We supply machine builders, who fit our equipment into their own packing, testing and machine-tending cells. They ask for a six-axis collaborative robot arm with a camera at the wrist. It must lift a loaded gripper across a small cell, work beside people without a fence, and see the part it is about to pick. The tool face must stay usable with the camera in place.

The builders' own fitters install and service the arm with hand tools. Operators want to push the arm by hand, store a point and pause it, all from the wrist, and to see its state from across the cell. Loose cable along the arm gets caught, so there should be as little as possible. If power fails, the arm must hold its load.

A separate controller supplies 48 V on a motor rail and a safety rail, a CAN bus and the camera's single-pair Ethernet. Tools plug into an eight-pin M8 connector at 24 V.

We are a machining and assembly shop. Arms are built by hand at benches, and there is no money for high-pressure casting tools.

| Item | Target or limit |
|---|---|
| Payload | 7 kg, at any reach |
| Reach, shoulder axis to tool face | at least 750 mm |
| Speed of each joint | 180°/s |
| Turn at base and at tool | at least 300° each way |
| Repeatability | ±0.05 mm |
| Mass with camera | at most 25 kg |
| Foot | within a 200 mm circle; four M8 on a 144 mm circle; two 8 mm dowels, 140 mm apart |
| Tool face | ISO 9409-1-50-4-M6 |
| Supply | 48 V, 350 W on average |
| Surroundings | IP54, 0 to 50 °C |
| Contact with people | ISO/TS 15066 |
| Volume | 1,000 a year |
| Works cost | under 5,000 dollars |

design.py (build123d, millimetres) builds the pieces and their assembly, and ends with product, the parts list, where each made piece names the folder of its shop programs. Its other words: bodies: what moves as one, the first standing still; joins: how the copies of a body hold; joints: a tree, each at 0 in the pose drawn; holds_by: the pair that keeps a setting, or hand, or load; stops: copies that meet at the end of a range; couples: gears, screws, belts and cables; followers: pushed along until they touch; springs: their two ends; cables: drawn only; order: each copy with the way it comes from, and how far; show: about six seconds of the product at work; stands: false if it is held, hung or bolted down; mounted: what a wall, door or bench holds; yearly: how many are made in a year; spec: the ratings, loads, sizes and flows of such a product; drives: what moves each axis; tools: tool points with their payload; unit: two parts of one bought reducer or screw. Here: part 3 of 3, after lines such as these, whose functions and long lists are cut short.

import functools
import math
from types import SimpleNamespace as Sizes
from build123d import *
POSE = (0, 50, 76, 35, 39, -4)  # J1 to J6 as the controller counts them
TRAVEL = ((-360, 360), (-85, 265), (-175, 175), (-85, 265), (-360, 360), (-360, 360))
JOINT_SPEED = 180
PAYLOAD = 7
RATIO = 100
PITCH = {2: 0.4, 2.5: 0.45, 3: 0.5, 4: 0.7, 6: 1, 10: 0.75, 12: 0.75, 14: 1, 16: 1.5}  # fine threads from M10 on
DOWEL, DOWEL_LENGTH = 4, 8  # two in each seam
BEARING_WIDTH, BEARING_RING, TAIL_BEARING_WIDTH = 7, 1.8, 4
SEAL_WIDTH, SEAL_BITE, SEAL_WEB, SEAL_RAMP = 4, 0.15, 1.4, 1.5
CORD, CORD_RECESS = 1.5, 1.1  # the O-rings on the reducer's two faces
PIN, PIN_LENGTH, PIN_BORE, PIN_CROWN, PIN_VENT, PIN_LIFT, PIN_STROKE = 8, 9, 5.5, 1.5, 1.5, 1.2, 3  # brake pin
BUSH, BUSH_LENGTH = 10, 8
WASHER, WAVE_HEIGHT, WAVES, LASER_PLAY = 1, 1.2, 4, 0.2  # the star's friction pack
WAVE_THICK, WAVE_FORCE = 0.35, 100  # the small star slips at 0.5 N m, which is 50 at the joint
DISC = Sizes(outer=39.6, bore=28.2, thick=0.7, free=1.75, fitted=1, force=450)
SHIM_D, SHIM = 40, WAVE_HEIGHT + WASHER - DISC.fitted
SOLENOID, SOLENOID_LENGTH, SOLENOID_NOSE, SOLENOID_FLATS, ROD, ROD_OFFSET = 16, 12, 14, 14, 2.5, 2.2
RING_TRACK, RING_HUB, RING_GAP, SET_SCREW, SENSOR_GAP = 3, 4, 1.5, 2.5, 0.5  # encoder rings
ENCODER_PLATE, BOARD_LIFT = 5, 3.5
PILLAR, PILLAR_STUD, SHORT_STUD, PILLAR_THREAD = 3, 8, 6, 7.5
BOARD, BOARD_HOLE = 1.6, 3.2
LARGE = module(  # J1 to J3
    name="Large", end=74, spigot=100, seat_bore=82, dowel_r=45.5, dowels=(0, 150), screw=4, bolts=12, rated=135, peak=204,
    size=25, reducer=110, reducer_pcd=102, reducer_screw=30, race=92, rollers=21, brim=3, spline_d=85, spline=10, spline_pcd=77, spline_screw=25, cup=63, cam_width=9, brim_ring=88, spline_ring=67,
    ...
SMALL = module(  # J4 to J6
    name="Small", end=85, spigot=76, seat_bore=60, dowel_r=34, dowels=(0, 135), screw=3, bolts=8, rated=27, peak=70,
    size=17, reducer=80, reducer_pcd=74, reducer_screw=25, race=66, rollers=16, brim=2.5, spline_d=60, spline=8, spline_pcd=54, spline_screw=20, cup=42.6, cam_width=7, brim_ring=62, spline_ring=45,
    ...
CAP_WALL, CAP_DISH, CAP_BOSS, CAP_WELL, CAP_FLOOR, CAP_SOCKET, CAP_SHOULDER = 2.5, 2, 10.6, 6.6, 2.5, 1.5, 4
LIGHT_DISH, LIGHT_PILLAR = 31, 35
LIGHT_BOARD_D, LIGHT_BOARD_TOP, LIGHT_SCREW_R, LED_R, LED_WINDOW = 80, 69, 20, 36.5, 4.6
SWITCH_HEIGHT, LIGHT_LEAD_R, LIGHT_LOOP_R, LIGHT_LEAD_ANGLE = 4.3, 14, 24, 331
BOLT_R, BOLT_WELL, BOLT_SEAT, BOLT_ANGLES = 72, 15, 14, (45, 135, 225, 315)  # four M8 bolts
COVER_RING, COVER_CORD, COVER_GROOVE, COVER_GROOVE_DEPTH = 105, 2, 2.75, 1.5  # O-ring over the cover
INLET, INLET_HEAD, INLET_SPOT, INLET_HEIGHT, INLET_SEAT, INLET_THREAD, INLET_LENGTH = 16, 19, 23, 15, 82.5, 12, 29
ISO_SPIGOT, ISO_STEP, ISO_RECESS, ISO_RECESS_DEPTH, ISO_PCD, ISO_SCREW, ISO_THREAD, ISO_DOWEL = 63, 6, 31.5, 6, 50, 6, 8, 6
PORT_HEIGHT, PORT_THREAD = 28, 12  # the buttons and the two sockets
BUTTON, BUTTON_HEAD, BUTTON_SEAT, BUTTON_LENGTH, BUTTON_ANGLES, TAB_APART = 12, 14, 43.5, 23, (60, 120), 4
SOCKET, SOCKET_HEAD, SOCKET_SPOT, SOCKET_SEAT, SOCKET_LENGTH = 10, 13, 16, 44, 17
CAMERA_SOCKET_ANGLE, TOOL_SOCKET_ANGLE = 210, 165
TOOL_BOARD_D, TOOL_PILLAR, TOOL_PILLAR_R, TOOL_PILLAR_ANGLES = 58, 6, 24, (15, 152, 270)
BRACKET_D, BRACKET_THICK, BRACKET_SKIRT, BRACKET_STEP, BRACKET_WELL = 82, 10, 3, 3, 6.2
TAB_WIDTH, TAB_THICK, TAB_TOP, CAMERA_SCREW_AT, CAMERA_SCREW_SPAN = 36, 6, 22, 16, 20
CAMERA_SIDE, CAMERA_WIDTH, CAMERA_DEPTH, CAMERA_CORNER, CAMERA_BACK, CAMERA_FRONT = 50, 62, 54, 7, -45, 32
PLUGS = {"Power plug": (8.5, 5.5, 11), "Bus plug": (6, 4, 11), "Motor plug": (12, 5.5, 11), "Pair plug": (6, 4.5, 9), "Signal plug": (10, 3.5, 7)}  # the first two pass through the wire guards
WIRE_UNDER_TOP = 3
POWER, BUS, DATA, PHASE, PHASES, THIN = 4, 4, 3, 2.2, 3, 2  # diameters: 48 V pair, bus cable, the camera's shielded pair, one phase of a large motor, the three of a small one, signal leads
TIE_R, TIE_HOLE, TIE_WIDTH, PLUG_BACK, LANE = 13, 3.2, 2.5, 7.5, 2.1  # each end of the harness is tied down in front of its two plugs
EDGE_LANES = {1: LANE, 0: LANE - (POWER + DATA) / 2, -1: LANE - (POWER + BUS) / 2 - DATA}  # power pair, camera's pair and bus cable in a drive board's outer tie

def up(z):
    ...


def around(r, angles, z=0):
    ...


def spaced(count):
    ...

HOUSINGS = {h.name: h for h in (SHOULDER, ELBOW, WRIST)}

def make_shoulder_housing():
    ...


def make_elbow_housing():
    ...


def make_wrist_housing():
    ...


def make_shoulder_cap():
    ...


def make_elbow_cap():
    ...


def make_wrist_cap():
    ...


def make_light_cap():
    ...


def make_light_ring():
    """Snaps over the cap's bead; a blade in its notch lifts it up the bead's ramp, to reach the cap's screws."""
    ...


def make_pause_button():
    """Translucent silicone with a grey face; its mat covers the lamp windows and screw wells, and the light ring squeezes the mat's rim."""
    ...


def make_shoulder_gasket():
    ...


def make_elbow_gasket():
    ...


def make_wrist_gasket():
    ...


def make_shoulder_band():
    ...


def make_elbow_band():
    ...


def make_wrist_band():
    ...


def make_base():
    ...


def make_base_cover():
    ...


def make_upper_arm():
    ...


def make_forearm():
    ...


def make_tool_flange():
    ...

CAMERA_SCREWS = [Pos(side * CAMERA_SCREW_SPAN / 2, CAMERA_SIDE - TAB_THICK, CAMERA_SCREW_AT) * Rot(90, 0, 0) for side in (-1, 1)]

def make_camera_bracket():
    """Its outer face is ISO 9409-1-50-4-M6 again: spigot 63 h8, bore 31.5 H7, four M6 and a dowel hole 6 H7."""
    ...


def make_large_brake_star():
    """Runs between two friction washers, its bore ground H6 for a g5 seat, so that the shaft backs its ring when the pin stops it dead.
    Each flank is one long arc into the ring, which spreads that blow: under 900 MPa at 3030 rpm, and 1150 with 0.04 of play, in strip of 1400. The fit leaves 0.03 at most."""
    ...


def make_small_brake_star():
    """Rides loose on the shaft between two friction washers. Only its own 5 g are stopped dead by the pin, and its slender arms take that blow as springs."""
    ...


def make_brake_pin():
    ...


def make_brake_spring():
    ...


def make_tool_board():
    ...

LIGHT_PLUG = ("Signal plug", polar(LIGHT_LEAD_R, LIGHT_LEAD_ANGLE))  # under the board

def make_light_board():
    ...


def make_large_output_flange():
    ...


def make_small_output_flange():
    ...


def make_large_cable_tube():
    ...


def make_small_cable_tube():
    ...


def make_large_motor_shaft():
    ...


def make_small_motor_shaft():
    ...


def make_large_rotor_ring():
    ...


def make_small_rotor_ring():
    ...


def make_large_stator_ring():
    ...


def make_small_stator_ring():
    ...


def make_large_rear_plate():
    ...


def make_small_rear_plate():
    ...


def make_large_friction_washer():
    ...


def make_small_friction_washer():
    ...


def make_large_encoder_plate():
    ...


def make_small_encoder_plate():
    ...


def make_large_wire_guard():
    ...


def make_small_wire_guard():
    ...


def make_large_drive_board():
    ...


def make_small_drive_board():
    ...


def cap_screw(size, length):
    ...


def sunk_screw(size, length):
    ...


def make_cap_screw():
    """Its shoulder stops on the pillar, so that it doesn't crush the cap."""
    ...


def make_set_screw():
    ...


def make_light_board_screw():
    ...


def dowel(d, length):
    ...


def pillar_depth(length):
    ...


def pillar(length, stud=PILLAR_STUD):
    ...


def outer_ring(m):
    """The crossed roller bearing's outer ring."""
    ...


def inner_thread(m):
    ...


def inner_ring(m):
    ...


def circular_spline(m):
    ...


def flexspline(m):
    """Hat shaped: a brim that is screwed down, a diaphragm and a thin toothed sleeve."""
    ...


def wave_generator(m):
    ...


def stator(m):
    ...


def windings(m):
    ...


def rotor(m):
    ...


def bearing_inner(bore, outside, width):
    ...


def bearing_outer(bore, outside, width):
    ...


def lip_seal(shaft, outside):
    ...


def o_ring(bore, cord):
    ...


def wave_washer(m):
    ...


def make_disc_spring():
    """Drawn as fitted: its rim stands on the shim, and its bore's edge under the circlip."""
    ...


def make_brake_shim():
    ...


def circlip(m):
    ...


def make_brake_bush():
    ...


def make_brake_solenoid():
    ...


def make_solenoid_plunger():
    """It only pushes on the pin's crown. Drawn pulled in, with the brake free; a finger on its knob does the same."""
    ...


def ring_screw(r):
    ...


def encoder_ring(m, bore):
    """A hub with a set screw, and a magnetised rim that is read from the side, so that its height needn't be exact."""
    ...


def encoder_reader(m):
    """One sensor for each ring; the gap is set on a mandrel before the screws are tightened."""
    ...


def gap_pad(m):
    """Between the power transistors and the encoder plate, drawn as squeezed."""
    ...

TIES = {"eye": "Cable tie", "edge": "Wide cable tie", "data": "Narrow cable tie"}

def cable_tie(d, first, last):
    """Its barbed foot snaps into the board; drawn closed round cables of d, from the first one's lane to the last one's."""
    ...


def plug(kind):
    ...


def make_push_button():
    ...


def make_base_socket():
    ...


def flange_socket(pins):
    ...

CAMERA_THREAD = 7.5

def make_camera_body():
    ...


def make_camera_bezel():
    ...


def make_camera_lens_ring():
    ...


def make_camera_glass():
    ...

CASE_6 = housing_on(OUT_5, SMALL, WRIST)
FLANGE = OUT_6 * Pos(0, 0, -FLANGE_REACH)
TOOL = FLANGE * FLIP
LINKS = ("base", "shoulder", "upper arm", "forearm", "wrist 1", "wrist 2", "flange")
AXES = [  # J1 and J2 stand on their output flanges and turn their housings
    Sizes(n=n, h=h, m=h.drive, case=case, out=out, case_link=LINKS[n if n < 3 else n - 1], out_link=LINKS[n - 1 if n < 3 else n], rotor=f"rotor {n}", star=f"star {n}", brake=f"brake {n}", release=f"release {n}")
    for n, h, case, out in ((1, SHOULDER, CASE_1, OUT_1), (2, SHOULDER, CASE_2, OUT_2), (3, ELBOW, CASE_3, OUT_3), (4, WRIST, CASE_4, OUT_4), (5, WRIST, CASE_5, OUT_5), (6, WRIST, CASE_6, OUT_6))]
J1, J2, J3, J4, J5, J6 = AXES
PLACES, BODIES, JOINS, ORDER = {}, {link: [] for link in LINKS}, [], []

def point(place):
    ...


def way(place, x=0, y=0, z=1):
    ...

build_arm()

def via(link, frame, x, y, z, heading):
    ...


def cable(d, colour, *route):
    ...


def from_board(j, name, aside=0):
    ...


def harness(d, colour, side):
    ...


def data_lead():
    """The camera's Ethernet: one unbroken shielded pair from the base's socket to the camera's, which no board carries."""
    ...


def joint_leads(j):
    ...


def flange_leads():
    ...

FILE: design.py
def light_lead():
    """With one turn of slack over the drive board, so that it is plugged in and out with the cap off the joint."""
    side, low = CASE_6 * Rot(0, 0, LIGHT_LEAD_ANGLE), LIGHT_BOARD_TOP - BOARD - PLUGS[LIGHT_PLUG[0]][2] + WIRE_UNDER_TOP
    heights = (SMALL.board_top + 12, low - 8)
    first, last = (via(J6.case_link, side, LIGHT_LOOP_R, 0, z, (0, 0, 1)) for z in heights)
    turn = [via(J6.case_link, side * Rot(0, 0, angle), LIGHT_LOOP_R, 0, sum(heights) / 2, (0, 1, 0)) for angle in range(20, 360, 80)]
    return cable(THIN, "grey", from_board(J6, "light"), first, *turn, last, via(J6.case_link, side, LIGHT_LEAD_R + PLUGS[LIGHT_PLUG[0]][1] / 2, 0, low, (-1, 0, 0)))


def camera_lead():
    socket, rear = FLANGE * Rot(0, 0, CAMERA_SOCKET_ANGLE), -PORT_HEIGHT
    return cable(3, "grey", via("flange", socket, SOCKET_SEAT + 4, 0, PORT_HEIGHT, (1, 0, 0)), via("flange", TOOL, -CAMERA_WIDTH / 2 - 22, CAMERA_SIDE - 2, rear, (0, 1, 0)),
                 via("flange", TOOL, -CAMERA_WIDTH / 2, CAMERA_SIDE + 16, rear, (1, 0, 0)))


CABLES = [*harness(POWER, "red", 1), *harness(BUS, "green", -1), *[lead for j in AXES for lead in joint_leads(j)], *flange_leads(), light_lead(), camera_lead(), data_lead()]


# ================================================================ what is made and what is bought
RED, GREY, BRIGHT, SILVER = "#a81e30", "#bdbdbf", "aluminium", "#dedee0 anodised aluminium"
CAST, BAR = "aluminium A356", "aluminium 6061-T6"


def made(material, finish, **more):
    return {"material": material, "finish": finish, **more}


def bought(name, material, finish, grams, threads=()):
    return {"bought": name, "material": material, "finish": finish, "grams": grams, **({"threads": list(threads)} if threads else {})}


def thread(d, start, end, place=Location(), male=False):
    return {"male": male, "d": d, "pitch": PITCH[d], "from": point(place * up(start)), "to": point(place * up(end))}


def module_pieces(m, motor, reducer, bearing, tail_bearing, grams):
    tapped = [thread(m.screw, 0, inner_thread(m), place) for place in around(m.spline_pcd / 2, spaced(m.bolts))]
    hub = lambda bore: [thread(SET_SCREW, 0, -RING_HUB, ring_screw(bore / 2 + RING_HUB))]
    pieces = {
        "output flange": made(BAR, BRIGHT), "cable tube": made(BAR, BRIGHT), "motor shaft": made("alloy steel 42CrMo4", "bright steel"),
        "rotor ring": made(BAR, BRIGHT), "stator ring": made(BAR, BRIGHT), "rear plate": made(BAR, BRIGHT), "encoder plate": made(BAR, BRIGHT),
        "brake star": made("spring steel", "steel"), "friction washer": made("phosphor bronze", "bronze"),
        "wire guard": made("rubber NBR", "black rubber"), "drive board": made("FR4", "green"),
        "stator": bought(motor, "laminated silicon steel", "steel", grams.stator), "windings": bought(motor, "copper, potted", "copper", grams.windings),
        "rotor": bought(motor, "steel ring with neodymium magnets", "nickel", grams.rotor),
        "flexspline": bought(reducer, "alloy steel", "bright steel", grams.flexspline), "circular spline": bought(reducer, "ductile iron", "grey steel", grams.spline),
        "wave generator": bought(reducer, "bearing steel", "bright steel", grams.cam), "roller bearing outer ring": bought(reducer, "bearing steel", "steel", grams.outer),
        "roller bearing inner ring": bought(reducer, "bearing steel", "steel", grams.inner, tapped),
        "bearing inner ring": bought(bearing, "bearing steel", "steel", grams.bearing / 3), "bearing outer ring": bought(bearing, "bearing steel", "steel", 2 * grams.bearing / 3),
        "tail bearing inner ring": bought(tail_bearing, "bearing steel", "steel", grams.tail / 3), "tail bearing outer ring": bought(tail_bearing, "bearing steel", "steel", 2 * grams.tail / 3),
        "brim seal": {"bought": f"ORING {m.brim_ring}x{CORD}"}, "spline seal": {"bought": f"ORING {m.spline_ring}x{CORD}"},
        "shaft seal": bought(f"rotary shaft seal {m.journal} x {m.seal} x {SEAL_WIDTH}, type G, nbr", "rubber NBR", "black rubber", 2),
        "nose seal": bought(f"rotary shaft seal {m.tip} x {m.nose_seal} x {SEAL_WIDTH}, type G, nbr", "rubber NBR", "black rubber", 2),
        "circlip": bought(f"shaft circlip DIN 471 {m.nose} x {m.clip}", "spring steel", "blackened steel", 2) | {"flexible": True},
        "motor encoder ring": bought(f"magnetic encoder ring {m.encoder}, bore {m.nose}, 64 poles on its rim", "aluminium", "dark grey steel", grams.ring, hub(m.nose)),
        "output encoder ring": bought(f"magnetic encoder ring {m.encoder}, bore {m.tail}, absolute 20 bit on its rim", "aluminium", "dark grey steel", grams.ring, hub(m.tail)),
        "encoder reader": bought(f"magnetic encoder read head for two rings {m.encoder}, 3.3 V, SPI", "FR4", "blue", 2),
        "gap pad": bought(f"thermal gap pad {m.pad[2]} x {m.pad[1]} x 4, 5 W/m K", "silicone", "#8fb0d0 rubber", round(m.pad[1] * m.pad[2] / 90))}
    return {f"{m.name} {name}": piece for name, piece in pieces.items()}


def pillar_piece(length, stud):
    threads = [thread(PILLAR, -0.3, -stud, male=True), thread(PILLAR, length, length - pillar_depth(length))]
    return bought(f"male-female hexagon standoff M3 x {length} + {stud}, 5.5 across flats, steel", "steel", "zinc steel", round(0.18 * length + 0.2, 1), threads)

PILLARS = {LARGE.upper_pillar: PILLAR_STUD, SMALL.upper_pillar: PILLAR_STUD, LIGHT_PILLAR: PILLAR_STUD, TOOL_PILLAR: SHORT_STUD}
SOLENOID_NAME = "tubular push solenoid 48 V, 16 x 17, stroke 3; 4 N open at 12 W for 0.1 s, 5 N closed at 1.5 W"
BUTTON_NAME, CAMERA_NAME = "sealed stainless push button M12, momentary, 24 V 2 A", "machine vision camera, 5 megapixels, 8 mm lens, ring light, single-pair Ethernet, 24 V 4 W"
PIECES = {
    "Base": made(CAST, f"{GREY} paint"), "Base cover": made("aluminium 5052-H32", BRIGHT),
    "Upper arm": made(CAST, f"{GREY} paint"), "Forearm": made(CAST, f"{GREY} paint"),
    **{f"{name} housing": made(CAST, f"{RED} paint") for name in HOUSINGS},
    **{f"{name} cap": made("PC-ABS", f"{GREY} plastic") for name in (*HOUSINGS, "Light")},
    **{f"{name} gasket": made("foam", f"{GREY} foam") for name in HOUSINGS},  # closed-cell EPDM
    **{f"{name} band": made("rubber NBR", "#d0d0d2 rubber") for name in HOUSINGS},  # it bears the grease on its lip
    "Light ring": made("ABS", "#5fd06a plastic"),  # a clear grade: it strips over its bead, where polycarbonate would not
    "Pause button": made("silicone", f"{GREY} rubber"),
    "Tool flange": made(BAR, SILVER), "Camera bracket": made(BAR, SILVER),
    "Tool board": made("FR4", "green"), "Light board": made("FR4", "green"),
    "Brake pin": made("alloy steel 42CrMo4", "bright steel"), "Brake spring": made("spring steel", "steel"),
    **module_pieces(LARGE, "frameless torque motor kit 76 x 28, bore 40, 2.2 N m, 48 V 3300 rpm", "strain wave reducer, hat type 25 with crossed roller bearing, 100 to 1, 87 N m at 2000 rpm, 140 N m mean limit, 204 N m peak, 369 N m in a stop",
                    "deep groove ball bearing 6806-2Z, 30 x 42 x 7", "deep groove ball bearing 6704-2Z, 20 x 27 x 4",
                    Sizes(stator=344, windings=122, rotor=260, flexspline=128, spline=182, cam=152, outer=404, inner=496, bearing=24, tail=6, ring=13)),
    **module_pieces(SMALL, "frameless torque motor kit 50 x 14, bore 26, 0.42 N m, 48 V 3800 rpm", "strain wave reducer, hat type 17 with crossed roller bearing, 100 to 1, 31 N m at 2000 rpm, 51 N m mean limit, 70 N m peak, 143 N m in a stop",
                    "deep groove ball bearing 6805-2Z, 25 x 37 x 7", "deep groove ball bearing 6702-2Z, 15 x 21 x 4",
                    Sizes(stator=69, windings=43, rotor=49, flexspline=64, spline=81, cam=47, outer=168, inner=207, bearing=21, tail=3.6, ring=10)),
    "Small wave washer": bought(f"wave spring washer {SMALL.star_ring - 0.4} x {SMALL.nose + 0.8} x {WAVE_THICK}, {WAVE_FORCE} N at {WAVE_HEIGHT}", "spring steel", "blackened steel", 0.7) | {"flexible": True},
    "Disc spring": bought(f"preload disc spring {DISC.outer} x {DISC.bore} x {DISC.thick}, {DISC.free} high when free, {DISC.force} N at {DISC.fitted}", "spring steel", "blackened steel", 3.3) | {"flexible": True},
    "Brake shim": bought(f"shim ring {LARGE.nose} x {SHIM_D} x {SHIM:g}, steel, DIN 988", "steel", "steel", 6),
    "Brake solenoid": bought(SOLENOID_NAME, "steel and copper", "zinc steel", 20, [thread(SOLENOID_NOSE, 0, -ENCODER_PLATE, male=True)]),
    "Solenoid plunger": bought(SOLENOID_NAME, "steel", "bright steel", 2.5),
    "Brake bush": bought(f"wrapped plain bush ISO 3547 {PIN} x {BUSH} x {BUSH_LENGTH}, PTFE on steel", "steel", "steel", 1.7),
    **{f"Pillar {length}": pillar_piece(length, stud) for length, stud in PILLARS.items()},
    "Power plug": bought("keyed latching header and plug, 2 poles, 3.5 mm pitch, 60 V 20 A, 30 A for seconds", "nylon and brass", "yellow plastic", 1.5),
    "Bus plug": bought("keyed latching header and plug, 3 poles, 1.5 mm pitch, 100 V 2 A", "nylon and brass", "black plastic", 0.4),
    "Motor plug": bought("keyed latching header and plug, 3 poles, 3.5 mm pitch, 60 V 20 A, 30 A for seconds", "nylon and brass", "yellow plastic", 2),
    "Pair plug": bought("keyed latching header and plug, 2 poles, 2 mm pitch, 2 A", "nylon and brass", "white plastic", 0.4),
    "Signal plug": bought("keyed latching header and plug, 7 poles, 1.25 mm pitch, 1 A", "nylon and brass", "white plastic", 0.4),
    **{name: bought(f"push-mount cable tie {TIE_WIDTH} x 100 for a {TIE_HOLE} hole, 80 N", "nylon", "black plastic", 0.4) for name in TIES.values()},
    "Push button": bought(BUTTON_NAME, "stainless steel", "stainless steel", 8, [thread(BUTTON, 0, -PORT_THREAD, male=True)]),
    "Tool socket": bought("circular connector M8 A, 8 pins, panel, front mount with O-ring, 30 V, 1.5 A", "brass", "nickel", 8, [thread(SOCKET, 0, -PORT_THREAD, male=True)]),
    "Camera socket": bought("circular connector M8 hybrid, one shielded data pair in a crimp insert and two power pins, panel, front mount with O-ring, 30 V, 3 A", "brass", "nickel", 8, [thread(SOCKET, 0, -PORT_THREAD, male=True)]),
    "Base socket": bought("circular connector M17 hybrid, 2 power pins, earth, 3 signal pins and one shielded data pair, panel, front mount with O-ring, 63 V, 20 A", "brass", "dark grey steel", 25, [thread(INLET, 0, -INLET_THREAD, male=True)]),
    "Camera body": bought(CAMERA_NAME, "aluminium", "#d2d2d4 paint", 230, [thread(4, -TAB_THICK, -TAB_THICK - CAMERA_THREAD, place) for place in CAMERA_SCREWS]),
    "Camera bezel": bought(CAMERA_NAME, "aluminium", "#c8202c paint", 20), "Camera lens ring": bought(CAMERA_NAME, "acrylic", "#9a9a9c plastic", 8),
    "Camera glass": bought(CAMERA_NAME, "glass", "#26282e plastic", 12),
    "Seam dowel": {"bought": f"ISO2338 {DOWEL}x{DOWEL_LENGTH}"}, "Flange dowel": {"bought": f"ISO2338 {ISO_DOWEL}x{2 * ISO_DOWEL}"},
    "Cover seal": {"bought": f"ORING {COVER_RING}x{COVER_CORD}"},
    "Light board screw": {"bought": "TAPPING 2.2x6.5"},
    "Cap screw": bought("shoulder screw 4 x 2.5, M3, with a sealing ring under its head and a dry nylon patch", "steel", "blackened steel", 0.9, [thread(3, -CAP_FLOOR, -8, male=True)]),
    "Set screw": {"bought": f"ISO4026 M{SET_SCREW}x{RING_HUB}"},
    # Socket screws are class 12.9: the reducers' M4 at 4.5 N m and M3 at 2 N m, so that the output flanges grip 450 and 120 N m. Seam screws are class 10.9, at 3.5 and 1.5 N m.
    # Screws, pillars and shells in metal are set with medium threadlocker; the caps' screws go in dry, since it cracks PC-ABS.
    **{name: {"bought": f"ISO4762 {name.split()[-1]}"} for name in PLACES if name.startswith("Screw")},
    **{name: {"bought": f"ISO10642 {name.split()[-1]}"} for name in PLACES if name.startswith(("Seam screw", "Cover screw"))}}


def copies(name, piece):
    return [place * piece for place in PLACES[name]]


if __name__ == "__main__":
    assembly = Compound(children=[
        *copies("Base", make_base()),  # Base
        *copies("Base cover", make_base_cover()),  # Base cover
        *copies("Shoulder housing", make_shoulder_housing()),  # Shoulder housing
        *copies("Elbow housing", make_elbow_housing()),  # Elbow housing
        *copies("Wrist housing", make_wrist_housing()),  # Wrist housing
        *copies("Upper arm", make_upper_arm()),  # Upper arm
        *copies("Forearm", make_forearm()),  # Forearm
        *copies("Shoulder cap", make_shoulder_cap()),  # Shoulder cap
        *copies("Elbow cap", make_elbow_cap()),  # Elbow cap
        *copies("Wrist cap", make_wrist_cap()),  # Wrist cap
        *copies("Light cap", make_light_cap()),  # Light cap
        *copies("Light ring", make_light_ring()),  # Light ring
        *copies("Pause button", make_pause_button()),  # Pause button
        *copies("Shoulder gasket", make_shoulder_gasket()),  # Shoulder gasket
        *copies("Elbow gasket", make_elbow_gasket()),  # Elbow gasket
        *copies("Wrist gasket", make_wrist_gasket()),  # Wrist gasket
        *copies("Shoulder band", make_shoulder_band()),  # Shoulder band
        *copies("Elbow band", make_elbow_band()),  # Elbow band
        *copies("Wrist band", make_wrist_band()),  # Wrist band
        *copies("Tool flange", make_tool_flange()),  # Tool flange
        *copies("Camera bracket", make_camera_bracket()),  # Camera bracket
        *copies("Tool board", make_tool_board()),  # Tool board
        *copies("Light board", make_light_board()),  # Light board
        *copies("Brake pin", make_brake_pin()),  # Brake pin
        *copies("Brake spring", make_brake_spring()),  # Brake spring
        *copies("Large output flange", make_large_output_flange()),  # Large output flange
        *copies("Large cable tube", make_large_cable_tube()),  # Large cable tube
        *copies("Large motor shaft", make_large_motor_shaft()),  # Large motor shaft
        *copies("Large rotor ring", make_large_rotor_ring()),  # Large rotor ring
        *copies("Large stator ring", make_large_stator_ring()),  # Large stator ring
        *copies("Large rear plate", make_large_rear_plate()),  # Large rear plate
        *copies("Large encoder plate", make_large_encoder_plate()),  # Large encoder plate
        *copies("Large friction washer", make_large_friction_washer()),  # Large friction washer
        *copies("Large brake star", make_large_brake_star()),  # Large brake star
        *copies("Large wire guard", make_large_wire_guard()),  # Large wire guard
        *copies("Large drive board", make_large_drive_board()),  # Large drive board
        *copies("Large stator", stator(LARGE)),  # Large stator
        *copies("Large windings", windings(LARGE)),  # Large windings
        *copies("Large rotor", rotor(LARGE)),  # Large rotor
        *copies("Large flexspline", flexspline(LARGE)),  # Large flexspline
        *copies("Large circular spline", circular_spline(LARGE)),  # Large circular spline
        *copies("Large wave generator", wave_generator(LARGE)),  # Large wave generator
        *copies("Large roller bearing outer ring", outer_ring(LARGE)),  # Large roller bearing outer ring
        *copies("Large roller bearing inner ring", inner_ring(LARGE)),  # Large roller bearing inner ring
        *copies("Large bearing inner ring", bearing_inner(LARGE.journal, LARGE.bearing, BEARING_WIDTH)),  # Large bearing inner ring
        *copies("Large bearing outer ring", bearing_outer(LARGE.journal, LARGE.bearing, BEARING_WIDTH)),  # Large bearing outer ring
        *copies("Brake shim", make_brake_shim()),  # Brake shim
        *copies("Disc spring", make_disc_spring()),  # Disc spring
        *copies("Large circlip", circlip(LARGE)),  # Large circlip
        *copies("Large tail bearing inner ring", bearing_inner(LARGE.tail, LARGE.tail_bearing, TAIL_BEARING_WIDTH)),  # Large tail bearing inner ring
        *copies("Large tail bearing outer ring", bearing_outer(LARGE.tail, LARGE.tail_bearing, TAIL_BEARING_WIDTH)),  # Large tail bearing outer ring
        *copies("Large brim seal", o_ring(LARGE.brim_ring, CORD)),  # Large brim seal
        *copies("Large spline seal", o_ring(LARGE.spline_ring, CORD)),  # Large spline seal
        *copies("Large gap pad", gap_pad(LARGE)),  # Large gap pad
        *copies("Large motor encoder ring", encoder_ring(LARGE, LARGE.nose)),  # Large motor encoder ring
        *copies("Large output encoder ring", encoder_ring(LARGE, LARGE.tail)),  # Large output encoder ring
        *copies("Large encoder reader", encoder_reader(LARGE)),  # Large encoder reader
        *copies("Large shaft seal", lip_seal(LARGE.journal, LARGE.seal)),  # Large shaft seal
        *copies("Large nose seal", lip_seal(LARGE.tip, LARGE.nose_seal)),  # Large nose seal
        *copies("Small output flange", make_small_output_flange()),  # Small output flange
        *copies("Small cable tube", make_small_cable_tube()),  # Small cable tube
        *copies("Small motor shaft", make_small_motor_shaft()),  # Small motor shaft
        *copies("Small rotor ring", make_small_rotor_ring()),  # Small rotor ring
        *copies("Small stator ring", make_small_stator_ring()),  # Small stator ring
        *copies("Small rear plate", make_small_rear_plate()),  # Small rear plate
        *copies("Small encoder plate", make_small_encoder_plate()),  # Small encoder plate
        *copies("Small friction washer", make_small_friction_washer()),  # Small friction washer
        *copies("Small brake star", make_small_brake_star()),  # Small brake star
        *copies("Small wire guard", make_small_wire_guard()),  # Small wire guard
        *copies("Small drive board", make_small_drive_board()),  # Small drive board
        *copies("Small stator", stator(SMALL)),  # Small stator
        *copies("Small windings", windings(SMALL)),  # Small windings
        *copies("Small rotor", rotor(SMALL)),  # Small rotor
        *copies("Small flexspline", flexspline(SMALL)),  # Small flexspline
        *copies("Small circular spline", circular_spline(SMALL)),  # Small circular spline
        *copies("Small wave generator", wave_generator(SMALL)),  # Small wave generator
        *copies("Small roller bearing outer ring", outer_ring(SMALL)),  # Small roller bearing outer ring
        *copies("Small roller bearing inner ring", inner_ring(SMALL)),  # Small roller bearing inner ring
        *copies("Small bearing inner ring", bearing_inner(SMALL.journal, SMALL.bearing, BEARING_WIDTH)),  # Small bearing inner ring
        *copies("Small bearing outer ring", bearing_outer(SMALL.journal, SMALL.bearing, BEARING_WIDTH)),  # Small bearing outer ring
        *copies("Small wave washer", wave_washer(SMALL)),  # Small wave washer
        *copies("Small circlip", circlip(SMALL)),  # Small circlip
        *copies("Small tail bearing inner ring", bearing_inner(SMALL.tail, SMALL.tail_bearing, TAIL_BEARING_WIDTH)),  # Small tail bearing inner ring
        *copies("Small tail bearing outer ring", bearing_outer(SMALL.tail, SMALL.tail_bearing, TAIL_BEARING_WIDTH)),  # Small tail bearing outer ring
        *copies("Small brim seal", o_ring(SMALL.brim_ring, CORD)),  # Small brim seal
        *copies("Small spline seal", o_ring(SMALL.spline_ring, CORD)),  # Small spline seal
        *copies("Small gap pad", gap_pad(SMALL)),  # Small gap pad
        *copies("Small motor encoder ring", encoder_ring(SMALL, SMALL.nose)),  # Small motor encoder ring
        *copies("Small output encoder ring", encoder_ring(SMALL, SMALL.tail)),  # Small output encoder ring
        *copies("Small encoder reader", encoder_reader(SMALL)),  # Small encoder reader
        *copies("Small shaft seal", lip_seal(SMALL.journal, SMALL.seal)),  # Small shaft seal
        *copies("Small nose seal", lip_seal(SMALL.tip, SMALL.nose_seal)),  # Small nose seal
        *copies("Brake solenoid", make_brake_solenoid()),  # Brake solenoid
        *copies("Solenoid plunger", make_solenoid_plunger()),  # Solenoid plunger
        *copies("Brake bush", make_brake_bush()),  # Brake bush
        *copies("Pillar 6", pillar(TOOL_PILLAR, SHORT_STUD)),  # Pillar 6
        *copies("Pillar 8", pillar(LARGE.upper_pillar)),  # Pillar 8
        *copies("Pillar 20", pillar(SMALL.upper_pillar)),  # Pillar 20
        *copies("Pillar 35", pillar(LIGHT_PILLAR)),  # Pillar 35
        *copies("Power plug", plug("Power plug")),  # Power plug
        *copies("Bus plug", plug("Bus plug")),  # Bus plug
        *copies("Motor plug", plug("Motor plug")),  # Motor plug
        *copies("Pair plug", plug("Pair plug")),  # Pair plug
        *copies("Signal plug", plug("Signal plug")),  # Signal plug
        *copies("Cable tie", cable_tie(POWER, LANE, -LANE)),  # Cable tie
        *copies("Wide cable tie", cable_tie(POWER, EDGE_LANES[1], EDGE_LANES[-1])),  # Wide cable tie
        *copies("Narrow cable tie", cable_tie(DATA, 0, 0)),  # Narrow cable tie
        *copies("Push button", make_push_button()),  # Push button
        *copies("Tool socket", flange_socket(8)),  # Tool socket
        *copies("Camera socket", flange_socket(4)),  # Camera socket
        *copies("Base socket", make_base_socket()),  # Base socket
        *copies("Cover seal", o_ring(COVER_RING, COVER_CORD)),  # Cover seal
        *copies("Camera body", make_camera_body()),  # Camera body
        *copies("Camera bezel", make_camera_bezel()),  # Camera bezel
        *copies("Camera lens ring", make_camera_lens_ring()),  # Camera lens ring
        *copies("Camera glass", make_camera_glass()),  # Camera glass
        *copies("Light board screw", make_light_board_screw()),  # Light board screw
        *copies("Seam dowel", dowel(DOWEL, DOWEL_LENGTH)),  # Seam dowel
        *copies("Flange dowel", dowel(ISO_DOWEL, 2 * ISO_DOWEL)),  # Flange dowel
        *copies("Cap screw", make_cap_screw()),  # Cap screw
        *copies("Set screw", make_set_screw()),  # Set screw
        *copies("Cover screw M3x8", sunk_screw(3, 8)),  # Cover screw M3x8
        *copies("Screw M2x5", cap_screw(2, 5)),  # Screw M2x5
        *copies("Screw M3x12", cap_screw(3, 12)),  # Screw M3x12
        *copies("Screw M3x16", cap_screw(3, 16)),  # Screw M3x16
        *copies("Screw M3x20", cap_screw(3, 20)),  # Screw M3x20
        *copies("Screw M3x25", cap_screw(3, 25)),  # Screw M3x25
        *copies("Screw M3x35", cap_screw(3, 35)),  # Screw M3x35
        *copies("Screw M3x5", cap_screw(3, 5)),  # Screw M3x5
        *copies("Screw M4x12", cap_screw(4, 12)),  # Screw M4x12
        *copies("Screw M4x25", cap_screw(4, 25)),  # Screw M4x25
        *copies("Screw M4x30", cap_screw(4, 30)),  # Screw M4x30
        *copies("Screw M6x10", cap_screw(6, 10)),  # Screw M6x10
        *copies("Seam screw M3x10", sunk_screw(3, 10)),  # Seam screw M3x10
        *copies("Seam screw M4x12", sunk_screw(4, 12)),  # Seam screw M4x12
        *copies("Seam screw M4x16", sunk_screw(4, 16)),  # Seam screw M4x16
    ])

product = {
    "name": "Six-axis collaborative robot arm, 7 kg, with wrist camera",
    "yearly": 1000,
    "pieces": {name: piece if "bought" in piece else {"folder": name.lower().replace(" ", "_"), **piece} for name, piece in PIECES.items()},
    "bodies": BODIES,
    "joins": JOINS,
    "joints": [
        *[{"name": f"J{j.n}", "type": "hinge", "on": LINKS[j.n - 1], "moves": LINKS[j.n], "at": point(j.case), "axis": way(j.case), "range": [end - POSE[j.n - 1] for end in TRAVEL[j.n - 1]]} for j in AXES],
        *[{"name": j.rotor, "type": "hinge", "on": j.case_link, "moves": j.rotor, "at": point(j.case), "axis": way(j.case)} for j in AXES],
        *[{"name": j.star, "type": "hinge", "on": j.rotor, "moves": j.star, "at": point(j.case), "axis": way(j.case), "holds_by": j.washers[1] + j.arms} for j in AXES],
        *[{"name": j.release, "type": "slide", "on": j.case_link, "moves": j.release, "at": point(j.pin_at * Pos(ROD_OFFSET, 0, 0)), "axis": way(j.case), "range": [0, PIN_STROKE], "holds_by": "load"} for j in AXES],
        *[{"name": j.brake, "type": "slide", "on": j.case_link, "moves": j.brake, "at": point(j.pin_at), "axis": way(j.case), "range": [0, PIN_STROKE]} for j in AXES]],
    "followers": [{"joint": j.brake, "between": j.pin + j.plunger, "toward": 1} for j in AXES],
    "couples": [{"follows": j.rotor, "drive": f"J{j.n}", "ratio": (RATIO + 1) * (-1 if j.n < 3 else 1), "between": j.cam + (j.flexspline if j.n < 3 else j.spline), "unit": True} for j in AXES],
    "stops": [{"joint": j.release, "at": at, "between": j.plunger + j.solenoid} for j in AXES for at in (0, PIN_STROKE)],
    "springs": [{"copy": j.spring[0], "from": [j.case_link, point(j.pin_at * up(-BUSH_LENGTH))], "to": [j.brake, point(j.pin_at * up(PIN_LIFT - PIN_CROWN))]} for j in AXES],
    # Rated: the motor's torque x 101 x about 0.63, which is under the reducer's mean limit; peak: the reducer's. 180 degrees a second is 3030 rpm.
    "drives": [{"joint": f"J{j.n}", "by": j.stator + j.magnets, "rated": j.m.rated, "peak": j.m.peak, "speed": JOINT_SPEED, "brake": True} for j in AXES],
    "tools": [{"on": "Camera bracket-1", "at": point(TOOL * up(BRACKET_THICK)), "payload_kg": PAYLOAD}],
    # Rails, both 48 V from the controller through the base socket, and from board to board:
    #   the motor rail, 7.5 A on average and 25 A for seconds, in the red pair (1.5 mm2), feeds the bridges and the tool board, which makes 24 V, 1 A (tool, camera) and 3.3 V;
    #   the safe rail, 1 A, in one core of the green cable, feeds through a 0.5 A fuse on each drive board its brake, its 12 V (gate drivers, light ring) and its 3.3 V (processor, encoders).
    #   The green cable's twisted pair is the CAN bus; a TVS array guards it at each bus plug.
    # Camera data, 100BASE-T1: the violet lead, one shielded 100 ohm torsion pair from the base socket to the camera socket, the link's only two connectors in line. Its shield is joined to both shells.
    #   It is threaded up through each joint as the arm is built; its keyed crimp insert, 4 across, passes the wire guards and clicks into the camera socket from behind.
    # Motors: three half bridges on the joint's own drive board, 16 A (24 A peak) in three blue cores of 1.5 mm2 on J1 to J3, 3.5 A (10 A peak) in one blue lead on J4 to J6.
    #   A thermistor beside the bridges and the sum of the current's square limit the heat, which leaves through the gap pad and the encoder plate.
    # Brakes: a low-side switch with its diode on the same board, through the yellow lead; the six pull in one after another at 12 W, and are held at 1.5 W. Without power the spring sets the pin.
    # Encoders: two read heads, each for both rings and on its own SPI port of the same board, through the two grey leads.
    # Light ring and pause button: an output and an input of the J6 drive board, through the grey lead under the last cap.
    # FREE and POINT buttons: inputs of the tool board, a black and a white wire each. Camera: 24 V from the tool board and Ethernet, by a socket of its own and the shielded grey lead outside; the tool socket stays free.
    # The controller holds a fuse for each rail and the braking resistor; the base socket's earth pin is joined to its shell, and so to the base.
    # Red and green are seven finished pairs of leads, of loose fine-stranded cores in PTFE; their plugs pass the wire guards, and they twist along an output tube between two ties.
    # Stop button: on the controller's handle. The drives brake for half a second, then a contactor opens the motor rail and a relay the safe rail.
    #   A turning motor feeds only the motor rail, so the gate drivers go dead and all six pins set whatever the processors do. There is no fan.
    "cables": CABLES,
    "order": ORDER,
    "stands": False,
    "mounted": ["Base-1"],
    "spec": {"grams": 22400, "volts": 48, "watts": 350, "ip": 54, "mates": [["Camera bracket-1", f"PCD {ISO_PCD}"], ["Tool flange-1", f"PCD {ISO_PCD}"], ["Base-1", f"PCD {2 * BOLT_R}"]]},
    "show": [
        {"move": {"J1": -50, "J2": 15, "J3": 10, "J4": 25, "J5": 51, "J6": 45}, "seconds": 1.3},
        {"move": {"J2": 40, "J3": 20, "J4": 60}, "seconds": 0.8},
        {"move": {"J2": 15, "J3": 5, "J4": 20}, "seconds": 0.7},
        {"move": {"J1": 130, "J6": -320}, "seconds": 2.1},
        {"move": {"J2": 50, "J3": 0, "J4": 50}, "seconds": 0.8},
        {"move": {"J1": 0, "J2": 0, "J3": 0, "J4": 0, "J5": 0, "J6": 0}, "seconds": 1.9}]}
